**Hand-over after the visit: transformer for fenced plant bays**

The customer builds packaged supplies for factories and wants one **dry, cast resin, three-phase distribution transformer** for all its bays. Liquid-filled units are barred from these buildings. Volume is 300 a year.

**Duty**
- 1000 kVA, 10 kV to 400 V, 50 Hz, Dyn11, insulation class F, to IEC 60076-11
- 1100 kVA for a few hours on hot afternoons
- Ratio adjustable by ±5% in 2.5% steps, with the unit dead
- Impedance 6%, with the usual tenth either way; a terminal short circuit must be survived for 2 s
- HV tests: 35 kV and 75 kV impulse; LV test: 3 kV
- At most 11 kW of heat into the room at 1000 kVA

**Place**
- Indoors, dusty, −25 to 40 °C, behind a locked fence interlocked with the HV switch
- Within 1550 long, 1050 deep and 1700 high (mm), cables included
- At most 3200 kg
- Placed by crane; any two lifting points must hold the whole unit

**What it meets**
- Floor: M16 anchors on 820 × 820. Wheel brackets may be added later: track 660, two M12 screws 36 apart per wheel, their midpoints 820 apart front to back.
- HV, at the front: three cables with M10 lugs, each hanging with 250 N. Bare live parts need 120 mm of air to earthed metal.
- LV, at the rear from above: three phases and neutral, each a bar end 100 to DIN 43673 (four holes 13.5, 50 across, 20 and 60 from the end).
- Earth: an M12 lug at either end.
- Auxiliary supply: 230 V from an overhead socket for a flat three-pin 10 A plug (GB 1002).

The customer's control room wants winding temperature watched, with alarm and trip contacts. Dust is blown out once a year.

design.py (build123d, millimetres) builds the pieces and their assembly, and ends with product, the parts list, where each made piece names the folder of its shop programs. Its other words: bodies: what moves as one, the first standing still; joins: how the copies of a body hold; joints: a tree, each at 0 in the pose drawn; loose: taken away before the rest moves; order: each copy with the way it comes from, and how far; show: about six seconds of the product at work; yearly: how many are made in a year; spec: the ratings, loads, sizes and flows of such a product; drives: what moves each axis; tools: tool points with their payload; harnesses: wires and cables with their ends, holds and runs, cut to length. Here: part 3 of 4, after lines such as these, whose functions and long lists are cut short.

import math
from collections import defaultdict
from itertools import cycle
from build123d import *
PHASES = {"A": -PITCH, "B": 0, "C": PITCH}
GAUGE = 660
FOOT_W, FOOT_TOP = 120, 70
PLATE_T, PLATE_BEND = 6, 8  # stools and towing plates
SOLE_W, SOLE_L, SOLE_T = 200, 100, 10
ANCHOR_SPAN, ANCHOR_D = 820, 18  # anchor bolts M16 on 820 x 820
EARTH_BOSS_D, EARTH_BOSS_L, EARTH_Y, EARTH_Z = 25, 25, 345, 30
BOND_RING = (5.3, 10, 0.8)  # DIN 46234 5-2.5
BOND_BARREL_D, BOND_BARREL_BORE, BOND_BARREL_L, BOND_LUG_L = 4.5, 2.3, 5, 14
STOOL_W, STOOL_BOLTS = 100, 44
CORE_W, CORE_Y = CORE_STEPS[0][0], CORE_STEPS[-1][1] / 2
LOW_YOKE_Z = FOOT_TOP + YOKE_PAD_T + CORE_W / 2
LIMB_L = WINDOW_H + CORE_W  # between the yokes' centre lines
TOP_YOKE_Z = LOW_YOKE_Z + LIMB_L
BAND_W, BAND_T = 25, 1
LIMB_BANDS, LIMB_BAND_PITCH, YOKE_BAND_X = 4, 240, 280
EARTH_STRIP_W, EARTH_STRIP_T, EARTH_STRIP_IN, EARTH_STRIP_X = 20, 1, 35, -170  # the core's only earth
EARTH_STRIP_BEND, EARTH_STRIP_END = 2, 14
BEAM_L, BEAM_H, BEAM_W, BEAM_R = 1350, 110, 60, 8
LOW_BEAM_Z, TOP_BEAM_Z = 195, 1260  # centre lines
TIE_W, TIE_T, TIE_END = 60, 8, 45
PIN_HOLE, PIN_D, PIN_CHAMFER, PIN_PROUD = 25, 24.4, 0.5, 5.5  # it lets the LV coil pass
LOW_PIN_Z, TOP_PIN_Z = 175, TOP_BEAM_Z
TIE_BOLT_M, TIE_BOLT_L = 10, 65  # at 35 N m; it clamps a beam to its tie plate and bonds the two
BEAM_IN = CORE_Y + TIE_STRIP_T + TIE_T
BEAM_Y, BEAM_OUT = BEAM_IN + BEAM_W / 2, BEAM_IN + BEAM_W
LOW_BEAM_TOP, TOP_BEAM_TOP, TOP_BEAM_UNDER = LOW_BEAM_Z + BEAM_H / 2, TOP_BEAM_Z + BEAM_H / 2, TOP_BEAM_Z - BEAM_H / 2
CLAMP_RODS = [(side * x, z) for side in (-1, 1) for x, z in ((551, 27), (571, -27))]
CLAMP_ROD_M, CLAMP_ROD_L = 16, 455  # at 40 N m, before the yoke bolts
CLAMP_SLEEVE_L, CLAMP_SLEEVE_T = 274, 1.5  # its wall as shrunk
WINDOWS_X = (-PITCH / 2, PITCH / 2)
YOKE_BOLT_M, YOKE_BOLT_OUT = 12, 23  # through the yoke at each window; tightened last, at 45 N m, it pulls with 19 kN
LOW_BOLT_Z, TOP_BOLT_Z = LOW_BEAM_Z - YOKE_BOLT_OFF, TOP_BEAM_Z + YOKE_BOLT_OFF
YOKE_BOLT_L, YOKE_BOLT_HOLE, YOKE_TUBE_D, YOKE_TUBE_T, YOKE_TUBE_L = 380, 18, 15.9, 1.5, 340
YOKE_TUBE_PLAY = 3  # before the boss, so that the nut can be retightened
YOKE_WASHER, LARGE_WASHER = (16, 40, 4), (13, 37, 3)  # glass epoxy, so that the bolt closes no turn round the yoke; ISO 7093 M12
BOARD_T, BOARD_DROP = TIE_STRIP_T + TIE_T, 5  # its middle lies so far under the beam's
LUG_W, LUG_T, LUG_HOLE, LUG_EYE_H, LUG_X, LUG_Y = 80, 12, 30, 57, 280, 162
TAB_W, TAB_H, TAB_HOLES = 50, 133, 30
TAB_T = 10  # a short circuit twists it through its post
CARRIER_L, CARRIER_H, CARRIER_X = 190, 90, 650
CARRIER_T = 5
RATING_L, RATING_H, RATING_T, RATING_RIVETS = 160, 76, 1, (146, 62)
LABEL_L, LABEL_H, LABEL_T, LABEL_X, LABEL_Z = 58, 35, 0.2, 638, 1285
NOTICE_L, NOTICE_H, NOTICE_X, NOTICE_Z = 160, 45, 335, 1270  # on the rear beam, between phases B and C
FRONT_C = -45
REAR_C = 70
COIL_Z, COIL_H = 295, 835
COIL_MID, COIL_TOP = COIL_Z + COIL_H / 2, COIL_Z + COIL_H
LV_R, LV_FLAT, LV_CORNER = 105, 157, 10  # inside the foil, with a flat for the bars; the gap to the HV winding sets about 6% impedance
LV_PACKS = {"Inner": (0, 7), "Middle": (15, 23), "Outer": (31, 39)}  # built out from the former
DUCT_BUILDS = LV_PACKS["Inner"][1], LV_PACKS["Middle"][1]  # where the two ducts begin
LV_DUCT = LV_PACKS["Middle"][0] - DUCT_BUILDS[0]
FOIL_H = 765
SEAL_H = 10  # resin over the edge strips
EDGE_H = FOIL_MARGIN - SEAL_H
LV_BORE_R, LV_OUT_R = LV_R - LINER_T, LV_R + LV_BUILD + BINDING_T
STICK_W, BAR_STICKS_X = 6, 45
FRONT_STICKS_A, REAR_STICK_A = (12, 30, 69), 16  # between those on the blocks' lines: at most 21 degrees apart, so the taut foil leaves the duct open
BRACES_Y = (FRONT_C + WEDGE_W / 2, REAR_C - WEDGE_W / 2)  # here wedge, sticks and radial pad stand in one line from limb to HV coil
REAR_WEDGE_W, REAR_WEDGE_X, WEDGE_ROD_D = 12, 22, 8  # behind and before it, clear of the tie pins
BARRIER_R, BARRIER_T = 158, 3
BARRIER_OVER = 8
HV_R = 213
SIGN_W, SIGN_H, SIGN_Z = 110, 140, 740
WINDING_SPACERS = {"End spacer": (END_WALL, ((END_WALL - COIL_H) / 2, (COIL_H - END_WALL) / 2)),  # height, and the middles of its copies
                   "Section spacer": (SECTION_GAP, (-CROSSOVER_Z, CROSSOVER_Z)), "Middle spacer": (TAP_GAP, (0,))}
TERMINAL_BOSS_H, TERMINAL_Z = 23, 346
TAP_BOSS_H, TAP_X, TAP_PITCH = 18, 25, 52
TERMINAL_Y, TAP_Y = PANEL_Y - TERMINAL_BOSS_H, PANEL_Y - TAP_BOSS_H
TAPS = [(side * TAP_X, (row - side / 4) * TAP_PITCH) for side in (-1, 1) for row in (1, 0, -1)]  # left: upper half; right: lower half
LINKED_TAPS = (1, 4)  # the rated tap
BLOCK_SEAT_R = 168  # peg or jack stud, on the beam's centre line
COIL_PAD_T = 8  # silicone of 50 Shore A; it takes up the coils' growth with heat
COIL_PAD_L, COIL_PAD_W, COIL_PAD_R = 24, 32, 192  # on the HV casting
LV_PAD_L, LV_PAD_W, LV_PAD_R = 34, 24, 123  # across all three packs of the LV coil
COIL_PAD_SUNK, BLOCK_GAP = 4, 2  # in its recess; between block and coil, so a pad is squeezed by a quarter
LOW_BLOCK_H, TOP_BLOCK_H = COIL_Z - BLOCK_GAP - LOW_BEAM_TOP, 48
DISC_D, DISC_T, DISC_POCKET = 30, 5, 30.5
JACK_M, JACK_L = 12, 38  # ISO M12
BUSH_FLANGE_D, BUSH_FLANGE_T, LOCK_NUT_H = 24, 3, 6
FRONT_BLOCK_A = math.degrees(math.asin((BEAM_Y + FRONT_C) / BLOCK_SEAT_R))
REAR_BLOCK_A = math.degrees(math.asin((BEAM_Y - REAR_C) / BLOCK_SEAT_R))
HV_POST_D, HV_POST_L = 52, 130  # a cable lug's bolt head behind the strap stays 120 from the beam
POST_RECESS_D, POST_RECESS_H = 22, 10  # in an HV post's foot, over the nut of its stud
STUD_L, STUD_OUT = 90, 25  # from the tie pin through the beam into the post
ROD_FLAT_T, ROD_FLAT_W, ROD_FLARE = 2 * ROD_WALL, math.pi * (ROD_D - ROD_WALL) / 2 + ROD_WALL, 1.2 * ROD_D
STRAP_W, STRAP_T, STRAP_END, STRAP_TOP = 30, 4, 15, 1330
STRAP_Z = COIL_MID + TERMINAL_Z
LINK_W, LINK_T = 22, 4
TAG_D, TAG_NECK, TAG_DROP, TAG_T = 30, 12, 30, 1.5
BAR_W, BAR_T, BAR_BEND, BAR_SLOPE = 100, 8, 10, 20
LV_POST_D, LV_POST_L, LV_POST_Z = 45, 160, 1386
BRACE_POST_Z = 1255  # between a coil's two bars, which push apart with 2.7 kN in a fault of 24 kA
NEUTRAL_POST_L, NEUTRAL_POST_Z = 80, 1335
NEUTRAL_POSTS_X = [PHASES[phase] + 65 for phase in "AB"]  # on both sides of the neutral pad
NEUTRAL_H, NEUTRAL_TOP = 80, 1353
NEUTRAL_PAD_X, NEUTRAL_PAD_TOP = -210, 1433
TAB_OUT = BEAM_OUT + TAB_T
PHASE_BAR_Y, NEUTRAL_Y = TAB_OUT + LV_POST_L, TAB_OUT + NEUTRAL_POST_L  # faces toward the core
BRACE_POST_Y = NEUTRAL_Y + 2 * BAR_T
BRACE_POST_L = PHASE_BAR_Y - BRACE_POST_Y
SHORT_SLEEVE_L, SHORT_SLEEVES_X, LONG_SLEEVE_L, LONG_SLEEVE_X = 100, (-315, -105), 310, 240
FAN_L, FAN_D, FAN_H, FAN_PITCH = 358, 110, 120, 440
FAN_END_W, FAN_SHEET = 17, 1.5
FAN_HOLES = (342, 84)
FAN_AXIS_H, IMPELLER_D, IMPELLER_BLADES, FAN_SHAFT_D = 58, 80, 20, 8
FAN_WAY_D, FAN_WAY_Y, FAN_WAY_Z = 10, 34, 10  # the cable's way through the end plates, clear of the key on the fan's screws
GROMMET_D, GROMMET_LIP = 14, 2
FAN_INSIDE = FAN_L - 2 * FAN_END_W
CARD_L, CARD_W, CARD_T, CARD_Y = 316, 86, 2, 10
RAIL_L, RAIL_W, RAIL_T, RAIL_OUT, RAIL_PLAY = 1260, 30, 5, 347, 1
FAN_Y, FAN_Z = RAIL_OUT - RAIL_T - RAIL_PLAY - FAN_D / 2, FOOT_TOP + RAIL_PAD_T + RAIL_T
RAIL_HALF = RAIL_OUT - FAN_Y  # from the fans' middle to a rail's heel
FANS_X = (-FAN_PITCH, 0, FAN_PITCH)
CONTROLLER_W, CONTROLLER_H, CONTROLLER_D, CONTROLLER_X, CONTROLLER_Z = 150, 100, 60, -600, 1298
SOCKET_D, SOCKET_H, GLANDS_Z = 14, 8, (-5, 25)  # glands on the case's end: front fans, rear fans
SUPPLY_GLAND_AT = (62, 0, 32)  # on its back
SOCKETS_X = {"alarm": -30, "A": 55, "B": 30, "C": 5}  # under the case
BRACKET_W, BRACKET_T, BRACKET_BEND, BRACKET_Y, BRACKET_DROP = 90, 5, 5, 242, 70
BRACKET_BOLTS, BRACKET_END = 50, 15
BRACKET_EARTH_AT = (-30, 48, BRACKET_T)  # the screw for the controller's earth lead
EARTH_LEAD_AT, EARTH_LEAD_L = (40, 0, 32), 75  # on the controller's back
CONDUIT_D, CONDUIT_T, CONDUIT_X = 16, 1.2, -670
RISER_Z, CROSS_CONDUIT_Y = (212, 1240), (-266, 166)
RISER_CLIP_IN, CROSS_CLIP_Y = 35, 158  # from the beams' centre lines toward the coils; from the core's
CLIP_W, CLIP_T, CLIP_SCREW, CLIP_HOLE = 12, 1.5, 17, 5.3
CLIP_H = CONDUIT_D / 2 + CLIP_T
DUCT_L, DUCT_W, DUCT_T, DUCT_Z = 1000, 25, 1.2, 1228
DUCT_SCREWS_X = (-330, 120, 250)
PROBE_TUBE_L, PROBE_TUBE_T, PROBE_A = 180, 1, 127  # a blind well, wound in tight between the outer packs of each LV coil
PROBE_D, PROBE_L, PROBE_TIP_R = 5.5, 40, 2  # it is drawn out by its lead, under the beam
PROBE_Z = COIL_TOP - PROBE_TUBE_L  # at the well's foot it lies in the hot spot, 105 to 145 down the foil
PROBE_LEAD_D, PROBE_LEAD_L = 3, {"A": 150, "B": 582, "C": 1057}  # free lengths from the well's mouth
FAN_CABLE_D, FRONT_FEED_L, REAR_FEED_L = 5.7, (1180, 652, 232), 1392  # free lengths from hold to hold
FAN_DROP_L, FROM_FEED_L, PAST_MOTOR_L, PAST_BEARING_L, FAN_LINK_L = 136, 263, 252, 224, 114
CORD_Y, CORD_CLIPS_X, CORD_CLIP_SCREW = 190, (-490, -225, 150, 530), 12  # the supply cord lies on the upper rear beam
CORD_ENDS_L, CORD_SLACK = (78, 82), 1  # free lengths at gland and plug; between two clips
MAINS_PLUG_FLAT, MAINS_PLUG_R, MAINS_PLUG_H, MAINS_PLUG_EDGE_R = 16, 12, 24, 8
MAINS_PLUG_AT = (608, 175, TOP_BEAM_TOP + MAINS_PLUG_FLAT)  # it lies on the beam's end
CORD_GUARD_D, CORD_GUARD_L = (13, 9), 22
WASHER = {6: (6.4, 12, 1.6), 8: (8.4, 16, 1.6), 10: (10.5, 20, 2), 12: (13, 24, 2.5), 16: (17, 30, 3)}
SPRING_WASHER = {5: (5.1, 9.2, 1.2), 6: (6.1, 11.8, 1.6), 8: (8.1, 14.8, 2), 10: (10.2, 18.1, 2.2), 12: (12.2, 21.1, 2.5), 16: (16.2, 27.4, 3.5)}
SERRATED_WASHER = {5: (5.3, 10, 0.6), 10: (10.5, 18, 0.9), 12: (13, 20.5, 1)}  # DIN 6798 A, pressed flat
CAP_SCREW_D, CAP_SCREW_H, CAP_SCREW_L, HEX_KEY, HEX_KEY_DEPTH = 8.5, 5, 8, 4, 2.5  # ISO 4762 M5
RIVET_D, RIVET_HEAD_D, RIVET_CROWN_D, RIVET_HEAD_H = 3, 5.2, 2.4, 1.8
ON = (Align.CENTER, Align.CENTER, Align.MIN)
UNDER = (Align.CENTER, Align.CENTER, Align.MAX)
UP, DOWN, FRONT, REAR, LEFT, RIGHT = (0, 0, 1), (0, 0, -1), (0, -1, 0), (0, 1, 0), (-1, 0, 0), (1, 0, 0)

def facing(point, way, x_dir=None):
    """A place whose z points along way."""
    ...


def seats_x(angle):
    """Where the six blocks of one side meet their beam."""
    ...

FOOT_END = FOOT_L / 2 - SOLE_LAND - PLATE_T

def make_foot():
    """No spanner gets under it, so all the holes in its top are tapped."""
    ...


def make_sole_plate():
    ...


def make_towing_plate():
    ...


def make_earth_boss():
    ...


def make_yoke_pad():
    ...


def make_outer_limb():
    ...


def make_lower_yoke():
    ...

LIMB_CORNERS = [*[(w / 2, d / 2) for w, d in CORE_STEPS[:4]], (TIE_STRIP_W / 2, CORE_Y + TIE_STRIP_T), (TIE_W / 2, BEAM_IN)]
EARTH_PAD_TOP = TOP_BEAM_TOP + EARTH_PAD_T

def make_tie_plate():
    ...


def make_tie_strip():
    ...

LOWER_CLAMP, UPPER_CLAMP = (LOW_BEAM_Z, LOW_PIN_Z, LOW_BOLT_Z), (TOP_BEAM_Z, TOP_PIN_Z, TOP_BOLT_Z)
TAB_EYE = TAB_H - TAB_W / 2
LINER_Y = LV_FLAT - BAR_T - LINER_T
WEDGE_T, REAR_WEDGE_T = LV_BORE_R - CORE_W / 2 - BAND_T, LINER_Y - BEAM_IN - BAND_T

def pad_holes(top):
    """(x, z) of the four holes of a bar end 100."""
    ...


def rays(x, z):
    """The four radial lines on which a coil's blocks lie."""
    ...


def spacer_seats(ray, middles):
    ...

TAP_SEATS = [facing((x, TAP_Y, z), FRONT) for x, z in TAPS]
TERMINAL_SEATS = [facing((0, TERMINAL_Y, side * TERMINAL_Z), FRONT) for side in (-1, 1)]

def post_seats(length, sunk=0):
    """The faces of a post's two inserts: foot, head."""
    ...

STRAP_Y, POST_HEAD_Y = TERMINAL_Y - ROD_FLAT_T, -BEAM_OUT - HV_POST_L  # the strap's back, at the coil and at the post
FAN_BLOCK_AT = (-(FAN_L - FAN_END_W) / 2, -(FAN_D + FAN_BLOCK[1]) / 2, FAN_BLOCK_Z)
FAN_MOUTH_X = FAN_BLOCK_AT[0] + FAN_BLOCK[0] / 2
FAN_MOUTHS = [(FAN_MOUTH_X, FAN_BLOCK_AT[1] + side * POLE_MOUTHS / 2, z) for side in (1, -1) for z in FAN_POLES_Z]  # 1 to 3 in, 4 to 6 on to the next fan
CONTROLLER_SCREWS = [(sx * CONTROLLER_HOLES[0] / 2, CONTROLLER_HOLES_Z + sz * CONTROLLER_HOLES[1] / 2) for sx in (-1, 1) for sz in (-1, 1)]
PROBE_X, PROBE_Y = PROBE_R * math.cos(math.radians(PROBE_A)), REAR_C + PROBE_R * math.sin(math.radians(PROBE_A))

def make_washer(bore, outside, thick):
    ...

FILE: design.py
def make_earth_lug():
    with BuildPart() as lug:
        add(make_washer(*BOND_RING))
        with Locations((BOND_RING[0] / 2 + 1, 0, 0)):
            Box(BOND_LUG_L - BOND_BARREL_L, BOND_BARREL_D - 1, BOND_RING[2], align=(Align.MIN, Align.CENTER, Align.MIN))
        with Locations(facing((BOND_LUG_L, 0, BOND_BARREL_D / 2 + 0.1), RIGHT)):
            Cylinder(BOND_BARREL_D / 2, BOND_BARREL_L, align=UNDER)
            Cylinder(BOND_BARREL_BORE / 2, BOND_BARREL_L, align=UNDER, mode=Mode.SUBTRACT)
    return lug.part


def make_rivet():
    grip = RATING_T + CARRIER_T
    with BuildPart() as rivet:
        Cylinder(RIVET_D / 2, grip, align=UNDER)
        with Locations(facing((0, 0, 0), UP), facing((0, 0, -grip), DOWN)):
            Cone(RIVET_HEAD_D / 2, RIVET_CROWN_D / 2, RIVET_HEAD_H, align=ON)
    return rivet.part


# ================================================================ where each copy goes, in the order of assembly

places, order, joins = defaultdict(list), [], []


def put(piece, *spots):
    """Places copies of a piece and gives their names."""
    first = len(places[piece]) + 1
    places[piece] += spots
    return [f"{piece}-{first + k}" for k in range(len(spots))]


def coming(way, travel, then=()):
    """The way in, from its place outward: one straight move, or several."""
    return {"path": [[v * travel for v in way], *then]} if then else {"from": list(way), "travel": travel}


def step(copies, way=UP, travel=100, then=()):
    return {"put": copies, **coming(way, travel, then)}


def join(how, copies, *others):
    joins.extend([copy, other, how] for copy in copies for other in others)


def aside(name, steps, *way_in):
    """What is built on the bench, then brought in as one."""
    return [{"group": name, "steps": steps}, step(["@" + name], *way_in)]


def stacked(points, way, layers, then=()):
    """Steps that pile (piece, thickness, travel) on points of a face that looks along way."""
    steps, height = [], 0
    for piece, thick, travel in layers:
        steps.append(step(put(piece, *[facing(p, way) * Pos(0, 0, height) for p in points]), way, travel, then))
        height += thick
    return steps


def washers(m, spring=True):
    return [(f"Washer M{m}", WASHER[m][2], 30), *([(f"Spring washer M{m}", SPRING_WASHER[m][2], 30)] if spring and m in SPRING_WASHER else [])]


def screwed(points, way, m, length):
    """Bolts with washers into tapped holes."""
    return stacked(points, way, [*washers(m), (f"Bolt M{m}x{length}", 0, length + 2)])


def locked(points, way, kind, length, then=()):
    """M5 bolts or cap screws on spring washers, into tapped holes."""
    return stacked(points, way, [("Spring washer M5", SPRING_WASHER[5][2], length + 1), (f"{kind} M5x{length}", 0, length + 1)], then)


def nutted(points, way, m):
    return stacked(points, way, [*washers(m), (f"Nut M{m}", 0, 25)])


def through_bolts(points, way, m, length):
    return stacked(points, way, [*washers(m, False), (f"Bolt M{m}x{length}", 0, length + 2)])


def bonded(points, way, m, fastener, travel, then=()):
    """A bolt or nut in the earth path: its serrated washer bites into a seat that is masked from the paint."""
    return stacked(points, way, [(f"Serrated lock washer M{m}", SERRATED_WASHER[m][2], travel), (fastener, 0, travel)], then)


def tagged(point, way, tag, m, fastener):
    """A bolt or nut with a terminal's tag hanging between its washers."""
    flat_washer, spring_washer = washers(m)
    seat = Vector(point) + Vector(way) * flat_washer[1]
    return [*stacked([point], way, [flat_washer]),
            step(put(tag, facing(seat, way, (-way[1], 0, 0))), way, 30),
            *stacked([seat + Vector(way) * TAG_T], way, [spring_washer, (fastener, 0, 35)])]


def capped(points, length):
    """M10 bolts into a coil's inserts, each under a cap."""
    steps, caps = screwed(points, FRONT, 10, length), put("Bolt cap", *[facing(p, FRONT) for p in points])
    joins.extend([cap, bolt, "press"] for cap, bolt in zip(caps, steps[-1]["put"]))
    return [*steps, step(caps, FRONT)]


def earthed(point):
    """A ring lug under a screw of its own, on a washer whose teeth reach bare steel."""
    return stacked([point], UP, [("Serrated lock washer M5", SERRATED_WASHER[5][2], 20), ("Earth lug", BOND_RING[2], 20), ("Earth screw", 0, 20)])


def cast_post(piece, length, foot, *way_in, kinds=("Insert", "Insert"), sunk=0):
    inserts = [put(insert, foot * seat)[0] for insert, seat in zip(kinds, post_seats(length, sunk))]
    resin = put(piece, foot)
    join("overmould", resin, *inserts)
    return aside(resin[0].lower(), [{"put": inserts}, {"put": resin, "in_place": "poured"}], *way_in)


def clamp_insulation(yoke, yoke_z, beam_z):
    """Bands round a yoke, and boards on both its faces, between the tie plates."""
    bands = put("Yoke band", *[Location((side * YOKE_BAND_X, 0, yoke_z), (0, 90, 0)) for side in (-1, 1)])
    join("glue", bands, yoke)
    steps = [{"put": bands, "in_place": "wound"}]
    for side, way in SIDES:
        boards = put("Clamp board", *[facing((x, side * BEAM_IN, beam_z - BOARD_DROP), (0, -side, 0), outward) for x, outward in zip(WINDOWS_X, (LEFT, RIGHT))])
        join("glue", boards, yoke)
        steps.append(step(boards, way, 20))
    return steps


def let_in(tube, side, beam_z, pin_z, bolt_z):
    """A beam's spacers and bosses go in through its inner wall; each is MAG welded all round and ground flush."""
    def at(piece, points, x_dir=None):
        return put(piece, *[facing((x, side * BEAM_IN, z), (0, side, 0), x_dir) for x, z in points])

    pieces = at("Tie spacer", [(x, pin_z) for x in PHASES.values()]) + at("Rod spacer", [(x, beam_z + z) for x, z in CLAMP_RODS])
    if side < 0:
        pieces += at("Yoke boss", [(x, beam_z) for x in WINDOWS_X], (0, 0, bolt_z - beam_z))
    else:
        pieces += at("Yoke spacer", [(x, bolt_z) for x in WINDOWS_X])
    join("weld", pieces, *tube)
    return step(pieces, (0, -side, 0))


def yoke_bolts(bolt_z):
    """From the rear, each in a tube that keeps it off the sheets; tightened after the rods, they draw the beams' middles on to boards and tie plates."""
    def at(y):
        return [(x, y, bolt_z) for x in WINDOWS_X]

    m, steps = YOKE_BOLT_M, []
    for foot, seat in zip(at(YOKE_TUBE_PLAY - BEAM_IN), at(BEAM_OUT)):
        tube, flange = put("Yoke bolt tube", facing(foot, REAR)), put("Yoke bolt washer", facing(seat, REAR))
        join("glue", flange, *tube)
        steps += aside(tube[0].lower(), [{"put": tube}, step(flange, REAR, 30)], REAR, YOKE_BOLT_L)
    return [*steps, *stacked(at(BEAM_OUT + YOKE_BOLT_OUT), REAR, [("Yoke bolt", 0, YOKE_BOLT_L)]),
            *stacked(at(BEAM_OUT + YOKE_WASHER[2]), REAR, [(f"Large washer M{m}", LARGE_WASHER[2], 30), washers(m)[1], (f"Nut M{m}", 0, 25)])]


def tie_bolts(way, z, beyond=0, then=()):
    return bonded([(x, way[1] * BEAM_OUT, z) for x in PHASES.values()], way, TIE_BOLT_M, f"Bolt M{TIE_BOLT_M}x{TIE_BOLT_L}", TIE_BOLT_L + beyond + 2, then)


def clamp_rods(beam_z):
    """Two rods at each end of a pair of beams. The upper one lies nearer the core: its sleeve is held between the beams, and shrunk once the rod is through."""
    steps = []
    for x, z in CLAMP_RODS:
        rod = put("Clamp rod", facing((x, -CLAMP_ROD_L / 2, beam_z + z), FRONT))
        if z > 0:
            sleeve = put("Clamp rod sleeve", facing((x, -CLAMP_SLEEVE_L / 2, beam_z + z), REAR))
            join("glue", sleeve, *rod)
            steps.append(step(sleeve, RIGHT if x > 0 else LEFT, 50, [[0, 0, BEAM_H]]))
        steps.append(step(rod, FRONT, CLAMP_ROD_L))
    for side, way in SIDES:
        steps += nutted([(x, side * BEAM_OUT, beam_z + z) for x, z in CLAMP_RODS], way, CLAMP_ROD_M)
    return steps


SIDES = ((-1, FRONT), (1, REAR))
FEET_X = (-GAUGE / 2, GAUGE / 2)

# Feet, MAG welded
for x, outward in zip(FEET_X, (LEFT, RIGHT)):
    foot = put("Foot", Pos(x, 0, FOOT_TOP))
    soles = put("Sole plate", *[Pos(x, side * ANCHOR_SPAN / 2, 0) for side, _ in SIDES])
    ends = put("Towing plate", *[facing((x, side * FOOT_END, (FOOT_TOP + SOLE_T) / 2), way, (-side, 0, 0)) for side, way in SIDES])
    boss = put("Earth boss", facing((x + outward[0] * FOOT_W / 2, EARTH_Y, EARTH_Z), outward))
    join("weld", soles + ends + boss, *foot)
    order += [step(soles), step(foot), step(ends[:1], FRONT), step(ends[1:], REAR), step(boss, outward)]
    order += screwed([(x + outward[0] * (FOOT_W / 2 + EARTH_BOSS_L), EARTH_Y, EARTH_Z)], outward, 12, 25)

# Lower yoke, limbs and tie plates
yoke_pads = put("Yoke pad", *[Pos(x, 0, FOOT_TOP) for x in FEET_X])
joins += [[pad, f"Foot-{k}", "glue"] for k, pad in enumerate(yoke_pads, 1)]
order += [step(yoke_pads), step(put("Lower yoke", Pos(0, 0, LOW_YOKE_Z)))]
limb_bands = {}
for phase, x in PHASES.items():
    limb = put("Outer limb" if x else "Middle limb", Location((x, 0, LOW_YOKE_Z), (0, 0, 180 if x < 0 else 0)))
    join("glue", limb, "Lower yoke-1", "Upper yoke-1")  # their sheets are interleaved, clamped and varnished
    order.append(step(limb, UP, 200))
    for side, way in SIDES:
        middle = (LOW_PIN_Z + TOP_PIN_Z) / 2
        strip = put("Tie strip", facing((x, side * CORE_Y, middle), way))
        plate = put("Tie plate", facing((x, side * (BEAM_IN - TIE_T), middle), way))
        pins = put("Tie pin", *[facing((x, side * (BEAM_IN - TIE_T), z), way) for z in (LOW_PIN_Z, TOP_PIN_Z)])
        join("press", pins, *plate)
        join("glue", strip, *limb, *plate)
        order += [step(strip, way, 30), *aside(plate[0].lower(), [{"put": plate}, step(pins, (0, -side, 0), 30)], way, 30)]
    limb_bands[phase] = put("Limb band", *[Pos(x, 0, COIL_MID + (k - (LIMB_BANDS - 1) / 2) * LIMB_BAND_PITCH) for k in range(LIMB_BANDS)])
    join("glue", limb_bands[phase], *limb)
    order.append({"put": limb_bands[phase], "in_place": "wound"})

# Lower clamp
order += clamp_insulation("Lower yoke-1", LOW_YOKE_Z, LOW_BEAM_Z)
for (side, way), piece in zip(SIDES, ("Lower front beam", "Lower rear beam")):
    tube = put(piece, Pos(0, side * BEAM_Y, LOW_BEAM_Z))
    stools = put("Stool", *[Pos(x, side * BEAM_Y, FOOT_TOP) for x in FEET_X])
    join("weld", stools, *tube)
    bench = [{"put": tube}, let_in(tube, side, *LOWER_CLAMP), step(stools, DOWN)]
    order += aside(piece.lower(), bench, way, 350) + tie_bolts(way, LOW_PIN_Z)
order += clamp_rods(LOW_BEAM_Z) + yoke_bolts(LOW_BOLT_Z)
for side, _ in SIDES:
    holes = [(x + k * STOOL_BOLTS / 2, side * BEAM_Y, FOOT_TOP + PLATE_T) for x in FEET_X for k in (-1, 1)]
    order += bonded(holes, UP, 12, "Bolt M12x20", 22, [[0, side * 350, 0]])


def coil_pads(x, end, way):
    """Drawn free, midway between the coil's end and the floor of their seats, which both press into them."""
    z = end + (way * (BLOCK_GAP + COIL_PAD_SUNK) - COIL_PAD_T) / 2
    return [copy for piece, r in (("LV coil pad", LV_PAD_R), ("Coil pad", COIL_PAD_R)) for copy in put(piece, *[ray * Pos(r, 0, 0) for ray in rays(x, z)])]


def hv_coil(x):
    """Wound between spacers over glass mesh on the inner mould, brazed, wrapped with mesh, then stood on the mould's floor and cast under vacuum."""
    centre = Pos(x, 0, COIL_MID)
    inner, outer = put("Inner mesh", centre), put("Outer mesh", centre)
    upper, lower = put("Upper HV winding", centre), put("Lower HV winding", centre)
    taps, terminals = put("Insert", *[centre * seat for seat in TAP_SEATS]), put("Insert", *[centre * seat for seat in TERMINAL_SEATS])
    casting = put("HV casting", centre)
    # Each insert is silver brazed to the free end of its lead, away from the turns
    join("solder", upper, *taps[:3], terminals[1])
    join("solder", lower, *taps[3:], terminals[0])
    join("overmould", casting, *upper, *lower, *taps, *terminals, *inner, *outer)
    columns = []
    for ray in rays(x, COIL_MID):
        spacers = [copy for piece, (_, middles) in WINDING_SPACERS.items() for copy in put(piece, *spacer_seats(ray, middles))]
        join("overmould", casting, *spacers)
        columns.append(step(spacers, ray.x_axis.direction))
    return [{"put": inner}, {"put": upper + lower, "in_place": "wound"}, *columns, step(taps + terminals, FRONT),
            {"put": outer, "in_place": "wound"}, {"put": casting, "in_place": "poured"}]


def stick_places(x, build):
    """The sticks round the duct that begins at this build: under the bars, over the limb wedges and round both ends; the last is on the probe's line."""
    r, flat_y = LV_R + build + LV_DUCT / 2, LV_FLAT + build + LV_DUCT / 2
    right = [*[(y, 0) for y in BRACES_Y], *[(FRONT_C, -angle) for angle in (FRONT_BLOCK_A, *FRONT_STICKS_A)],
             *[(REAR_C, angle) for angle in (REAR_STICK_A, REAR_BLOCK_A, 180 - PROBE_A)]]
    lines = [(FRONT_C, -90), *right, *[(centre, 180 - angle) for centre, angle in right]]
    return [*[Location((x + k * BAR_STICKS_X, flat_y, COIL_Z), (0, 0, 90)) for k in (-1, 0, 1)],
            *[Location((x, centre, COIL_Z), (0, 0, angle)) * Pos(r, 0, 0) for centre, angle in lines]]


def lv_coil(phase, x):
    """One foil from the start bar to the phase bar, wound with its edge strips over the liner and the duct sticks; then bound, sealed and baked."""
    centre = Pos(x, 0, COIL_MID)
    start, bar = put("Start bar", centre), put("Phase bar", centre)
    liner, foil, binding = put("LV liner", centre), put("Foil winding", centre), put("LV binding", centre)
    edges = [copy for pack in LV_PACKS for copy in put(f"{pack} edge strip", *[centre * Pos(0, 0, side * (FOIL_H + EDGE_H) / 2) for side in (-1, 1)])]
    seals = [copy for pack in LV_PACKS for copy in put(f"{pack} end seal", *[centre * Pos(0, 0, side * (COIL_H - SEAL_H) / 2) for side in (-1, 1)])]
    spots = [spot for build in DUCT_BUILDS for spot in stick_places(x, build)]
    sticks = put("Duct stick", *spots[:-1]) + put("Probe stick", spots[-1])
    well = put("Probe tube", Pos(x + PROBE_X, PROBE_Y, PROBE_Z))
    sleeves = put("Start bar sleeve", centre) + put(f"Bar sleeve {phase}", centre)
    join("weld", start + bar, *foil)
    join("glue", edges + sticks + binding + well, *foil)
    join("glue", liner, *start, *seals[:2])
    joins.extend([cover, covered, "glue"] for cover, covered in zip(seals + sleeves, edges + start + bar))
    # Each bar is TIG welded to a free end of the foil on the winder's table, away from all insulation, and is then wound on.
    return [{"put": start}, {"put": foil, "in_place": "wound"}, step(bar, REAR, 30), {"put": edges, "in_place": "wound"},
            step(liner, DOWN, COIL_H), step(sticks, DOWN, COIL_H), {"put": binding, "in_place": "wound"},
            step(well, UP, PROBE_TUBE_L), {"put": seals, "in_place": "poured"}, {"put": sleeves, "in_place": "threaded"}]


def wedges(x):
    """Driven between a limb's bands and the LV liner: flat ones beside and behind it, rods on its front shoulders."""
    (x0, y0), (x1, y1) = LIMB_CORNERS[3:5]
    square, r = math.atan2(x0 - x1, y1 - y0), LV_BORE_R - WEDGE_ROD_D / 2
    shoulder = x0 * math.cos(square) + (y0 + FRONT_C) * math.sin(square) + BAND_T
    angle = square + math.acos((shoulder + WEDGE_ROD_D / 2) / r)
    return [*put("Limb wedge", *[Pos(x + sx * (LV_BORE_R - WEDGE_T / 2), y, COIL_Z) for sx in (-1, 1) for y in BRACES_Y]),
            *put("Rear wedge", *[Pos(x + sx * REAR_WEDGE_X, LINER_Y - REAR_WEDGE_T / 2, COIL_Z) for sx in (-1, 1)]),
            *put("Wedge rod", *[Pos(x + sx * r * math.cos(angle), FRONT_C - r * math.sin(angle), COIL_Z) for sx in (-1, 1)])]


# Coils, between their blocks
BLOCK_TOP = COIL_TOP + BLOCK_GAP + TOP_BLOCK_H
for n, (phase, x) in enumerate(PHASES.items(), 1):
    blocks = put("Lower block", *rays(x, COIL_Z - BLOCK_GAP))
    order += [step(blocks), step(coil_pads(x, COIL_Z, -1))]
    order += aside(f"HV coil {phase}", hv_coil(x), UP, LIMB_L)
    order.append(step(put("Barrier", Pos(x, 0, COIL_MID)), UP, LIMB_L))
    order += aside(f"LV coil {phase}", lv_coil(phase, x), UP, LIMB_L)
    driven = wedges(x)
    join("glue", driven, f"LV liner-{n}")  # driven tight, then varnished
    pads = put("Radial pad", *[facing((x + side * (BARRIER_R + BARRIER_T / 2), y, COIL_TOP + BARRIER_OVER), FRONT) for side in (-1, 1) for y in BRACES_Y])
    join("clamp", pads, f"Barrier-{n}")  # the legs stand closer than the barrier is thick
    order += [step(driven, UP, LIMB_L), step(pads)]
    blocks = put("Upper block", *rays(x, COIL_TOP + BLOCK_GAP))
    discs = put("Thrust disc", *[ray * Pos(BLOCK_SEAT_R, 0, 0) for ray in rays(x, BLOCK_TOP - DISC_T)])
    order += [step(coil_pads(x, COIL_TOP, 1)), step(blocks), step(discs)]
order.append(step(put("Warning sign", Pos(PHASES["B"], REAR_C, SIGN_Z)), REAR, 30))
order.append(step(put("End warning sign", facing((PHASES["C"] + HV_R, (FRONT_C + REAR_C) / 2, SIGN_Z), RIGHT)), RIGHT, 30))
joins += [["Warning sign-1", "HV casting-2", "glue"], ["End warning sign-1", "HV casting-3", "glue"]]

# Upper yoke and clamp
DUCT_AT = Pos(0, BEAM_OUT, DUCT_Z)
order.append(step(put("Upper yoke", Pos(0, 0, TOP_YOKE_Z)), UP, 400))  # laid in sheet by sheet
earth_strip = put("Earth strip", Pos(EARTH_STRIP_X, 0, TOP_YOKE_Z))  # laid between the loose sheets, which the yoke bolt beside it then draws shut on it
order += [step(earth_strip), *clamp_insulation("Upper yoke-1", TOP_YOKE_Z, TOP_BEAM_Z)]
for (side, way), piece in zip(SIDES, ("Upper front beam", "Upper rear beam")):
    tube = put(piece, Pos(0, side * BEAM_Y, TOP_BEAM_Z))
    lugs = put("Lifting lug", *[facing((end * LUG_X, side * LUG_Y + LUG_T / 2, TOP_BEAM_TOP), FRONT) for end in (-1, 1)])
    carrier_at = facing((-side * CARRIER_X, side * (BEAM_IN - CARRIER_L / 2), TOP_BEAM_Z), (-side, 0, 0))
    carrier = put("Plate carrier", carrier_at)
    join("weld", lugs + carrier, *tube)
    bench = [{"put": tube}, let_in(tube, side, *UPPER_CLAMP), step(lugs), step(carrier, (0, -side, 0))]
    if way == REAR:
        eyes = [(x, LV_POST_Z) for x in PHASES.values()] + [(x, NEUTRAL_POST_Z + TAB_HOLES) for x in NEUTRAL_POSTS_X]
        tabs = put("Post tab", *[facing((x, TAB_OUT, z - TAB_EYE), FRONT) for x, z in eyes])
        label = put("Notice label", facing((NOTICE_X, BEAM_OUT, NOTICE_Z), REAR))
        pad = put("Earth pad", Pos(EARTH_STRIP_X, BEAM_Y, TOP_BEAM_TOP))
        join("weld", tabs + pad, *tube)
        join("glue", label, *tube)
        bench += [step(tabs, REAR), step(pad), step(label, REAR, 30), step(put("Duct", DUCT_AT), REAR)]
        bench += stacked([(x, BEAM_OUT + DUCT_T, DUCT_Z) for x in DUCT_SCREWS_X], REAR, [("Screw M5x10", 0, 40)])
    else:
        rivets = put("Rivet", *[carrier_at * spot * Pos(0, 0, CARRIER_T + RATING_T) for spot in GridLocations(*RATING_RIVETS, 2, 2)])
        label = put("Test label", facing((LABEL_X, -BEAM_OUT, LABEL_Z), FRONT))
        join("glue", label, *tube)
        bench += [step(put("Rating plate", carrier_at * Pos(0, 0, CARRIER_T)), RIGHT, 30), step(rivets, RIGHT, 30), step(label, FRONT, 30)]
    # Each stud is screwed down through its bush on to a block, and locked by its nut
    jacks = [(x, side * BEAM_Y) for x in seats_x(FRONT_BLOCK_A if side < 0 else REAR_BLOCK_A)]
    bushes = put("Jack bush", *[Pos(x, y, TOP_BEAM_UNDER) for x, y in jacks])
    join("press", bushes, *tube)
    bench += [step(bushes, DOWN, JACK_L), step(put("Jack stud", *[Pos(x, y, BLOCK_TOP) for x, y in jacks]), DOWN, JACK_L)]
    bench += stacked([(x, y, TOP_BEAM_UNDER - BUSH_FLANGE_T) for x, y in jacks], DOWN, [("Lock nut", 0, JACK_L)])
    reach = BEAM_W / 2 + EARTH_STRIP_END if way == REAR else PIN_PROUD  # the rear beam slides in under the earth strip's tail
    order += aside(piece.lower(), bench, way, reach + 2, [[0, 0, 400]])
post_feet = [(x, -BEAM_OUT, TOP_PIN_Z) for x in PHASES.values()]
order += tie_bolts(REAR, TOP_PIN_Z, TAB_T, [[0, 0, 300]])  # lowered between the post tabs and the start bars
order += stacked([(x, y - STUD_OUT, z) for x, y, z in post_feet], FRONT, [("Post stud", 0, STUD_L)])
order += bonded(post_feet, FRONT, TIE_BOLT_M, f"Nut M{TIE_BOLT_M}", 30) + clamp_rods(TOP_BEAM_Z) + yoke_bolts(TOP_BOLT_Z)
order += screwed([(EARTH_STRIP_X, BEAM_Y, EARTH_PAD_TOP + EARTH_STRIP_T)], UP, 8, 16)

# Star point and LV terminals
for x in PHASES.values():
    order += cast_post("Brace post", BRACE_POST_L, facing((x, BRACE_POST_Y, BRACE_POST_Z), REAR), RIGHT, 100, kinds=2 * ["Short insert"])
for y, way in ((BRACE_POST_Y - BAR_T, FRONT), (PHASE_BAR_Y + BAR_T, REAR)):
    order += screwed([(x, y, BRACE_POST_Z) for x in PHASES.values()], way, 10, 25)
for x in NEUTRAL_POSTS_X:
    order += cast_post("Neutral post", NEUTRAL_POST_L, facing((x, TAB_OUT, NEUTRAL_POST_Z), REAR), UP, 250)
order += screwed([(x, BEAM_OUT, NEUTRAL_POST_Z) for x in NEUTRAL_POSTS_X], FRONT, 10, 30)
neutral = put("Neutral bar", facing((0, NEUTRAL_Y + BAR_T, NEUTRAL_TOP), FRONT))
on_neutral = Pos(0, NEUTRAL_Y + BAR_T / 2, NEUTRAL_TOP - NEUTRAL_H / 2)
sleeves = put("Short neutral sleeve", *[on_neutral * Pos(x, 0, 0) for x in SHORT_SLEEVES_X]) + put("Long neutral sleeve", on_neutral * Pos(LONG_SLEEVE_X, 0, 0))
join("glue", sleeves, *neutral)
order += aside("neutral bar", [{"put": neutral}, *[step([sleeve], RIGHT, 1000) for sleeve in sleeves]], UP, 250)
order += screwed([(x, NEUTRAL_Y + BAR_T, NEUTRAL_POST_Z) for x in NEUTRAL_POSTS_X], REAR, 10, 30)
order.append(step(put("Neutral pad", facing((NEUTRAL_PAD_X, NEUTRAL_Y + 2 * BAR_T, NEUTRAL_TOP), FRONT)), REAR))
lap_bolts = [(x + dx, NEUTRAL_Y, z) for x in (*PHASES.values(), NEUTRAL_PAD_X) for dx, z in pad_holes(NEUTRAL_TOP)]
lap_nuts = [(x, y + 2 * BAR_T, z) for x, y, z in lap_bolts]
tag_nut = lap_nuts.pop(-2)  # the neutral pad's lower one, toward phase A
order += through_bolts(lap_bolts, FRONT, 12, 40) + nutted(lap_nuts, REAR, 12) + tagged(tag_nut, REAR, "Neutral tag", 12, "Nut M12")
for phase, x in PHASES.items():
    order += cast_post("LV post", LV_POST_L, facing((x, TAB_OUT, LV_POST_Z), REAR), UP, 200)
    order += screwed([(x, BEAM_OUT, LV_POST_Z)], FRONT, 10, 30) + tagged((x, PHASE_BAR_Y + BAR_T, LV_POST_Z), REAR, f"Phase tag {phase}", 10, "Bolt M10x30")

# Taps
for phase, x in PHASES.items():
    order.append(step(put("Tap link", facing((x, TAP_Y, COIL_MID), FRONT, (2 * TAP_X, 0, -TAP_PITCH / 2))), FRONT))
    order += capped([(x + TAPS[k][0], TAP_Y - LINK_T, COIL_MID + TAPS[k][1]) for k in LINKED_TAPS], 25)
    idle = [k for k in range(len(TAPS)) if k not in LINKED_TAPS]
    order.append(step(put("Tap plug", *[Pos(x, 0, COIL_MID) * TAP_SEATS[k] for k in idle]), FRONT))

# Delta: each coil's top goes to the bottom of another
for phase, other in ("BA", "CB", "AC"):
    run = PHASES[other] - PHASES[phase]
    rod_at = facing((PHASES[phase], TERMINAL_Y - ROD_FLAT_T / 2, STRAP_Z), FRONT, (run, 0, -2 * TERMINAL_Z))
    rod, sleeve = put("Long delta rod" if run > 0 else "Short delta rod", rod_at), put(f"Rod sleeve {phase}", rod_at)
    join("glue", sleeve, *rod)
    order += aside(f"delta rod {phase}", [{"put": rod}, {"put": sleeve, "in_place": "threaded"}], FRONT, 100)

# HV terminals
for foot in post_feet:  # each post is screwed on to its stud with thread locker
    order += cast_post("HV post", HV_POST_L, facing(foot, FRONT), FRONT, 100, kinds=("Insert", "Post electrode"), sunk=POST_RECESS_H)
for phase, x in PHASES.items():
    strap_at = facing((x, STRAP_Y, STRAP_Z), FRONT)
    strap, sleeve = put("HV strap", strap_at), put(f"Strap sleeve {phase}", strap_at)
    join("glue", sleeve, *strap)
    order += aside(f"strap {phase}", [{"put": strap}, step(sleeve, UP, 300)], FRONT, 100)
    order += tagged((x, POST_HEAD_Y - STRAP_T, TOP_BEAM_Z), FRONT, f"Phase tag {phase}", 10, "Bolt M10x25")
    order += capped([(x, STRAP_Y - STRAP_T, STRAP_Z)], 30) + capped([(x, STRAP_Y, COIL_MID - TERMINAL_Z)], 25)

# Fans: three in a pair of rails on each side; the rear row is the front one turned about
fans, grommets = [], {}
for (side, way), row in zip(SIDES, (Pos(0, -FAN_Y, 0), Location((0, FAN_Y, 0), (0, 0, 180)))):
    order.append(step(put("Rail pad", *[Pos(x, side * FAN_Y, FOOT_TOP) for x in FEET_X]), way, 300))
    order.append(step(put("Fan rail", *[row * Rot(0, 0, turn) * Pos(0, -RAIL_HALF, FAN_Z - RAIL_T) for turn in (0, 180)]), way, 300))
    order += screwed([(x, side * FAN_Y + k * FAN_HOLES[1] / 2, FAN_Z) for x in FEET_X for k in (-1, 1)], UP, 6, 25)
    for x in FANS_X:
        fan_at = row * Pos(x, 0, FAN_Z)
        fans.append(fan_at)
        unit = [put(f"Fan {part}", fan_at)[0] for part in ("housing", "motor", "bearing", "terminal block", "capacitor", "lead")]
        unit += put("Fan end plate", *[fan_at * Rot(0, 0, turn) * Pos(FAN_INSIDE / 2, 0, 0) for turn in (180, 0)])
        unit += put("Fan impeller", fan_at * facing((0, 0, FAN_AXIS_H), RIGHT))
        bench = [{"put": unit}]
        for end in (-1, 1) if fan_at.position.X < FAN_PITCH / 2 else (-1,):  # the cable ends at the last fan
            lane = side if (len(fans), end) == (1, -1) else -side  # the front feed comes in along the outer rail
            seat = facing(fan_at.position + Vector(end * (FAN_INSIDE + FAN_SHEET) / 2, lane * FAN_WAY_Y, FAN_WAY_Z), RIGHT)
            bench.append(step(put("Grommet", seat), (end, 0, 0), FAN_END_W + GROMMET_D))
            grommets[len(fans), end] = {"by": bench[-1]["put"][0], "at": list(seat.position), "along": list(RIGHT)}
        order += aside(f"fan {len(fans)}", bench, UP, RAIL_W, [[0, side * 300, 0]])
        for end in (-1, 1):
            holes = [fan_at.position + Vector(end * FAN_HOLES[0] / 2, k * FAN_HOLES[1] / 2, FAN_SHEET) for k in (-1, 1)]
            order += locked(holes, UP, "Cap screw", CAP_SCREW_L, [[end * 45, 0, 0], [0, 0, RAIL_W], [0, side * 300, 0]])  # a key stands upright in the pan

# Probes, controller, conduits and duct
probes = put("Probe", *[Pos(x + PROBE_X, PROBE_Y, PROBE_Z) for x in PHASES.values()])
joins += [[probe, f"Probe stick-{n}", "rests"] for n, probe in enumerate(probes, 1)]  # on the well's floor, in heat-conducting paste
order.append(step(probes, UP, PROBE_TUBE_L + 2 * BARRIER_OVER, [[0, 150, 0]]))
controller_at, bracket_at = Pos(CONTROLLER_X, BRACKET_Y, CONTROLLER_Z), Pos(CONTROLLER_X, BEAM_Y, TOP_BEAM_TOP)
bench = [{"put": put("Controller bracket", bracket_at)},
         step(put("Controller", controller_at) + put("Controller display", controller_at), REAR, 30),
         *locked([(CONTROLLER_X + x, BRACKET_Y - BRACKET_T, z) for x, z in CONTROLLER_SCREWS], FRONT, "Bolt", 12),
         *earthed(bracket_at.position + BRACKET_EARTH_AT)]
order += aside("controller", bench, UP, 150)
order += bonded([(CONTROLLER_X + side * BRACKET_BOLTS / 2, BEAM_Y, TOP_BEAM_TOP + BRACKET_T) for side in (-1, 1)], UP, 5, "Bolt M5x12", 20)
RISER_Y, CROSS_CONDUIT_Z = BEAM_OUT + CLIP_H, LOW_BEAM_TOP + CLIP_H
for piece, start, way, feet in (
        ("Riser conduit", Pos(CONDUIT_X, RISER_Y, RISER_Z[0]), REAR, [(BEAM_OUT, LOW_BEAM_Z + RISER_CLIP_IN), (BEAM_OUT, TOP_BEAM_Z - RISER_CLIP_IN)]),
        ("Cross conduit", facing((CONDUIT_X, CROSS_CONDUIT_Y[0], CROSS_CONDUIT_Z), REAR), UP, [(side * CROSS_CLIP_Y, LOW_BEAM_TOP) for side, _ in SIDES])):
    tube, clips = put(piece, start), put("Conduit clip", *[facing((CONDUIT_X, y, z), way) for y, z in feet])
    join("clamp", clips, *tube)
    along = start.z_axis.direction
    bench = [{"put": tube}, step(clips[:1], -along, 150), step(clips[1:], along, 150)]
    if way == UP:
        coupler = put("Conduit coupler", start)
        join("glue", coupler, *tube)
        bench.append(step(coupler, -along, 150))
    order += aside(piece.lower(), bench, LEFT, 100)
    order += stacked([(CONDUIT_X + CLIP_SCREW, y + way[1] * 2 * CLIP_T, z + way[2] * 2 * CLIP_T) for y, z in feet], way, [("Screw M5x10", 0, 20)])
order.append(step(put("Duct lid", DUCT_AT), REAR, 10, [[BEAM_L, 0, 0]]))
supply_plug = put("Supply plug", facing(MAINS_PLUG_AT, LEFT, FRONT) * Pos(0, 0, -MAINS_PLUG_H - CORD_GUARD_L))
cord_clips = put("Cord clip", *[facing((x, CORD_Y, TOP_BEAM_TOP), UP, FRONT) for x in CORD_CLIPS_X])
join("rests", supply_plug, "Upper rear beam-1")
order += [step(supply_plug), step(cord_clips)]
order += stacked([(x, CORD_Y - CORD_CLIP_SCREW, TOP_BEAM_TOP + 2 * CLIP_T) for x in CORD_CLIPS_X], UP, [("Screw M5x10", 0, 20)])

# Cards keep dirt out of the fans until the unit goes into service
for fan_at in fans:
    order.append(step(put("Outlet card", fan_at * Pos(0, CARD_Y, FAN_H)), -fan_at.y_axis.direction, 200))


# ================================================================ wiring
# High voltage: 10 kV; 57.7 A in the straps, 33.3 A in the delta rods, HV windings and tap links.
# Low voltage: 400 V; 1443 A in the phase bars, foil windings, start bars and neutral bar.
# Earth: core, earth strip, upper beams, tie bolts, pins and plates, lower beams, stools and their bolts, feet, earth bosses.
# Auxiliary supply: 230 V 2 A. The controller's cord is clipped along the top of the earthed upper rear beam, 185 above the coils;
# the site brings its socket from overhead to the plug at the beam's end. Alarm, trip and RS485 end at a socket.
# The controller's two fan outputs feed the front and the rear row, 0.6 A each, down the riser conduit and on from fan to fan.
# The fans are earthed through their cables; the controller's earth lead is bonded to the frame by a screw in its bracket.
# Each Pt100 probe has a screened three-wire lead to an angled plug, whose shell earths the screen.

def on_fan(n, x, y, z):
    return list((fans[n - 1] * Pos(x, y, z)).position)


def fan_end(n, mouths):
    return {"on": f"Fan terminal block-{n}", "by": "ferrule", "at": on_fan(n, FAN_MOUTH_X, *FAN_BLOCK_AT[1:]), "out": list(fans[n - 1].x_axis.direction),
            "row": list(UP), "pins": {str(pin): on_fan(n, *mouth) for pin, mouth in enumerate(FAN_MOUTHS[:mouths], 1)}}


RAIL_TIE_AT = (-30, -50, 16)
FAN_DROP = ((-115, -64, 46), (-80, -52, 34))  # from a fan's terminals down into the outer rail
PAST_MOTOR = ((0, -40, 7), (10, -12, 4), (-10, 18, 4), (-75, FAN_WAY_Y - 4, FAN_WAY_Z))  # from there under the housing, to either end plate
FROM_FEED = (*PAST_MOTOR[:3], (-50, 14, 4), (-110, 6 - FAN_WAY_Y, 8))
PAST_BEARING = ((10, -36, 6), (50, 10, 4), (105, FAN_WAY_Y - 4, FAN_WAY_Z))


def along_fan(n, points):
    return [on_fan(n, *point) for point in points]


def gland(row):
    return [CONTROLLER_X - CONTROLLER_W / 2 - SOCKET_H, BRACKET_Y + CONTROLLER_D / 2, CONTROLLER_Z + GLANDS_Z[row]]


def down_riser(row):
    """From a row's gland round the controller's end, and down its side of the riser."""
    (x, y, z), lane = gland(row), RISER_LANES[row]
    return [[x - 25, y - 3, z], [x - 45, y - 30, z], [x - 28, RISER_Y + 3, z - 2], [x - 2 + lane, RISER_Y, z - 12],
            *[[CONDUIT_X + lane, RISER_Y, height] for height in (RISER_Z[1] + 12, RISER_Z[1] - 10, RISER_Z[0] + 30)]]


def mains_cable(source, load, amps, first_pin=1):
    cores = ("L", "brown", amps), ("N", "blue", amps), ("PE", "green-yellow", 0)
    return {"kind": "3x0.75 cable", "d": FAN_CABLE_D, "from": source, "to": load,
            "cores": [[net, str(first_pin + k), str(1 + k), colour, current] for k, (net, colour, current) in enumerate(cores)]}


def fan_row(name, row, feed, tapes, numbers, rail, arrivals, leave):
    """One cable from the controller to the first fan, and one from each fan to the next, through grommets, and tied to the outer rail."""
    ends, holds, runs = ["ctl", *[f"fan{n}" for n in numbers]], dict(tapes), []
    for n, following, arrive in zip(numbers, (*numbers[1:], None), arrivals):
        holds[f"in{n}"], holds[f"tie{n}"] = grommets[n, -1], {"tie": rail, "at": on_fan(n, *RAIL_TIE_AT), "along": list(RIGHT)}
        runs.append([f"in{n}", FAN_TAIL_L[arrive], *along_fan(n, arrive)[::-1], f"tie{n}", FAN_DROP_L, *along_fan(n, FAN_DROP)[::-1], f"fan{n}"])
        if following:
            holds[f"out{n}"] = grommets[n, 1]
            runs.append([f"tie{n}", FAN_TAIL_L[leave], *along_fan(n, leave), f"out{n}", FAN_LINK_L, f"in{following}"])
    return {"name": name,
            "ends": {"ctl": {"on": "Controller-1", "by": "lead", "at": gland(row), "out": list(LEFT)},
                     **{f"fan{n}": fan_end(n, mouths) for n, mouths in zip(numbers, (6, 6, 3))}},
            "holds": holds,
            "runs": feed + [{"via": via, "dressed": True} for via in runs],
            "cables": [mains_cable(*cable) for cable in zip(ends, ends[1:], (0.6, 0.4, 0.2), (1, 4, 4))]}

def probe_lead(n, phase):
    """Up the well, sealed in its mouth, and round the beam's lower edge; it stays at the earthed beam's height above the HV coil."""
    x = PHASES[phase] + PROBE_X
    socket = [CONTROLLER_X + SOCKETS_X[phase], BRACKET_Y + CONTROLLER_D / 2, CONTROLLER_Z - CONTROLLER_H / 2 - SOCKET_H]
    lane_y, lane_z = BEAM_OUT + DUCT_W - 8, DUCT_Z + (5 if phase == "C" else -2)
    way, laid = [[x - 5, BEAM_OUT - 4, TOP_BEAM_UNDER - 12]], {"dressed": True}
    if phase != "A":
        way += [[x - 25, lane_y, TOP_BEAM_UNDER + 5], [x - 75, lane_y, lane_z], [-DUCT_L / 2, lane_y, lane_z], [socket[0] + 40, BRACKET_Y - 4, lane_z - 6]]
        laid["in"] = "Duct-1"
    return {"name": f"Probe {phase}", "after": "Controller-1",
            "ends": {"probe": {"on": f"Probe-{n}", "by": "lead", "at": [x, PROBE_Y, PROBE_Z + PROBE_L], "out": list(UP)},
                     "ctl": {"on": "Controller-1", "by": "M8 3", "at": socket, "out": list(DOWN), "exit": list(Vector(1, -1).normalized()), "keyed": "rings in the phase colours"}},
            "holds": {"mouth": {"by": "glue", "on": f"Probe tube-{n}", "at": [x, PROBE_Y, COIL_TOP], "along": list(UP)}},
            "runs": [["probe", PROBE_TUBE_L - PROBE_L, "mouth"], {"via": ["mouth", PROBE_LEAD_L[phase], *way, "ctl"], **laid}],
            "cables": [{"kind": "3x0.14 screened PTFE cable", "d": PROBE_LEAD_D, "from": "probe", "to": "ctl",
                        "cores": [[f"{phase}{net}", pin, pin, colour, 0.001] for net, pin, colour in (("+", "1", "white"), ("-", "2", "red"), (" sense", "3", "red"))]}]}


FAN_TAIL_L = {FROM_FEED: FROM_FEED_L, PAST_MOTOR: PAST_MOTOR_L, PAST_BEARING: PAST_BEARING_L}
INNER_WAY_Y, OUTER_WAY_Y, WAY_Z = FAN_Y - FAN_WAY_Y, FAN_Y + FAN_WAY_Y, FAN_Z + FAN_WAY_Z
RISER_LANES = (-3, 3)
CONDUIT_TAPES = {"riser": {"by": "tape", "on": "Riser conduit-1", "at": [CONDUIT_X + RISER_LANES[0], RISER_Y, RISER_Z[0] + 4], "along": list(DOWN)},
                 "cross": {"by": "tape", "on": "Cross conduit-1", "at": [CONDUIT_X, CROSS_CONDUIT_Y[0] + 4, CROSS_CONDUIT_Z - 3], "along": list(FRONT)}}
ROUND_BEAM_END = [[CONDUIT_X - 5, RISER_Y, RISER_Z[0] - 28], [CONDUIT_X - 32, RISER_Y + 4, RISER_Z[0] - 50], [CONDUIT_X - 59, RISER_Y + 10, RISER_Z[0] - 25],
                  [CONDUIT_X - 54, RISER_Y + 12, RISER_Z[0] + 18], [CONDUIT_X - 22, RISER_Y - 12, CROSS_CONDUIT_Z], [CONDUIT_X, CROSS_CONDUIT_Y[1], CROSS_CONDUIT_Z]]
FRONT_DROP = [[CONDUIT_X + x, y - OUTER_WAY_Y, WAY_Z + z] for x, y, z in ((-4, 36, 150), (-9, 16, 124), (-9, 7, 84), (-3, 2, 42), (14, 0, 12))]
REAR_DROP = [[CONDUIT_X + RISER_LANES[1], RISER_Y, RISER_Z[0] - 15], [CONDUIT_X + 2, RISER_Y, WAY_Z + 45], [CONDUIT_X + 25, INNER_WAY_Y - 5, WAY_Z]]
FRONT_FEED = [{"via": ["ctl", FRONT_FEED_L[0], *down_riser(0), "riser"], "dressed": True, "in": "Riser conduit-1"},
              {"via": ["riser", FRONT_FEED_L[1], *ROUND_BEAM_END, "cross"], "dressed": True, "in": "Cross conduit-1"},
              {"via": ["cross", FRONT_FEED_L[2], *FRONT_DROP, "in1"], "dressed": True}]
REAR_FEED = [{"via": ["ctl", REAR_FEED_L, *down_riser(1), *REAR_DROP, "in6"], "dressed": True, "in": "Riser conduit-1"}]
CORD_HOLDS = {f"clip{n}": {"by": clip, "at": [x, CORD_Y, TOP_BEAM_TOP + CLIP_T + FAN_CABLE_D / 2], "along": list(RIGHT)}
              for n, (clip, x) in enumerate(zip(cord_clips, CORD_CLIPS_X), 1)}
CORD_SPANS = [CORD_ENDS_L[0], *[b - a + CORD_SLACK for a, b in zip(CORD_CLIPS_X, CORD_CLIPS_X[1:])], CORD_ENDS_L[1]]
SUPPLY = {"name": "Supply",
          "ends": {"ctl": {"on": "Controller-1", "by": "lead", "at": list(controller_at.position + SUPPLY_GLAND_AT - (0, SOCKET_H, 0)), "out": list(FRONT)},
                   "site": {"on": "Supply plug-1", "by": "mould", "at": list(MAINS_PLUG_AT), "out": list(LEFT)}},
          "holds": CORD_HOLDS,
          "runs": [["ctl", *[item for span in zip(CORD_SPANS, [*CORD_HOLDS, "site"]) for item in span]]],
          "cables": [mains_cable("site", "ctl", 2)]}
FRONT_FANS = fan_row("Front fans", 0, FRONT_FEED, CONDUIT_TAPES, (1, 2, 3), "Fan rail-1", (FROM_FEED, PAST_MOTOR, PAST_MOTOR), PAST_BEARING)
REAR_FANS = fan_row("Rear fans", 1, REAR_FEED, {}, (6, 5, 4), "Fan rail-3", 3 * [PAST_BEARING], PAST_MOTOR)
EARTH_BARREL = places["Earth lug"][0].position + (BOND_LUG_L, 0, BOND_BARREL_D / 2)
BRACKET_EARTH = {"name": "Bracket earth",
                 "ends": {"ctl": {"on": "Controller-1", "by": "lead", "at": list(controller_at.position + EARTH_LEAD_AT), "out": list(FRONT)},
                          "earth": {"on": "Controller bracket-1", "drawn": "Earth lug-1", "by": "ring M5", "at": list(EARTH_BARREL), "out": list(RIGHT), "row": list(UP)}},
                 "runs": [["ctl", EARTH_LEAD_L, "earth"]],
                 "wires": [["PE", "ctl.1", "earth.1", "1.5 mm2 green-yellow"]]}
harnesses = [SUPPLY, BRACKET_EARTH, FRONT_FANS, REAR_FANS, *[probe_lead(n, phase) for n, phase in enumerate(PHASES, 1)]]


def copies(piece, shape):
    return [place * shape for place in places[piece]]


if __name__ == "__main__":
    assembly = Compound(children=[
        *copies("Foot", make_foot()),  # Foot
        *copies("Sole plate", make_sole_plate()),  # Sole plate
        *copies("Towing plate", make_towing_plate()),  # Towing plate
        *copies("Earth boss", make_earth_boss()),  # Earth boss
        *copies("Yoke pad", make_yoke_pad()),  # Yoke pad
        *copies("Lower yoke", make_lower_yoke()),  # Lower yoke
        *copies("Outer limb", make_outer_limb()),  # Outer limb
        *copies("Tie strip", make_tie_strip()),  # Tie strip
        *copies("Tie plate", make_tie_plate()),  # Tie plate
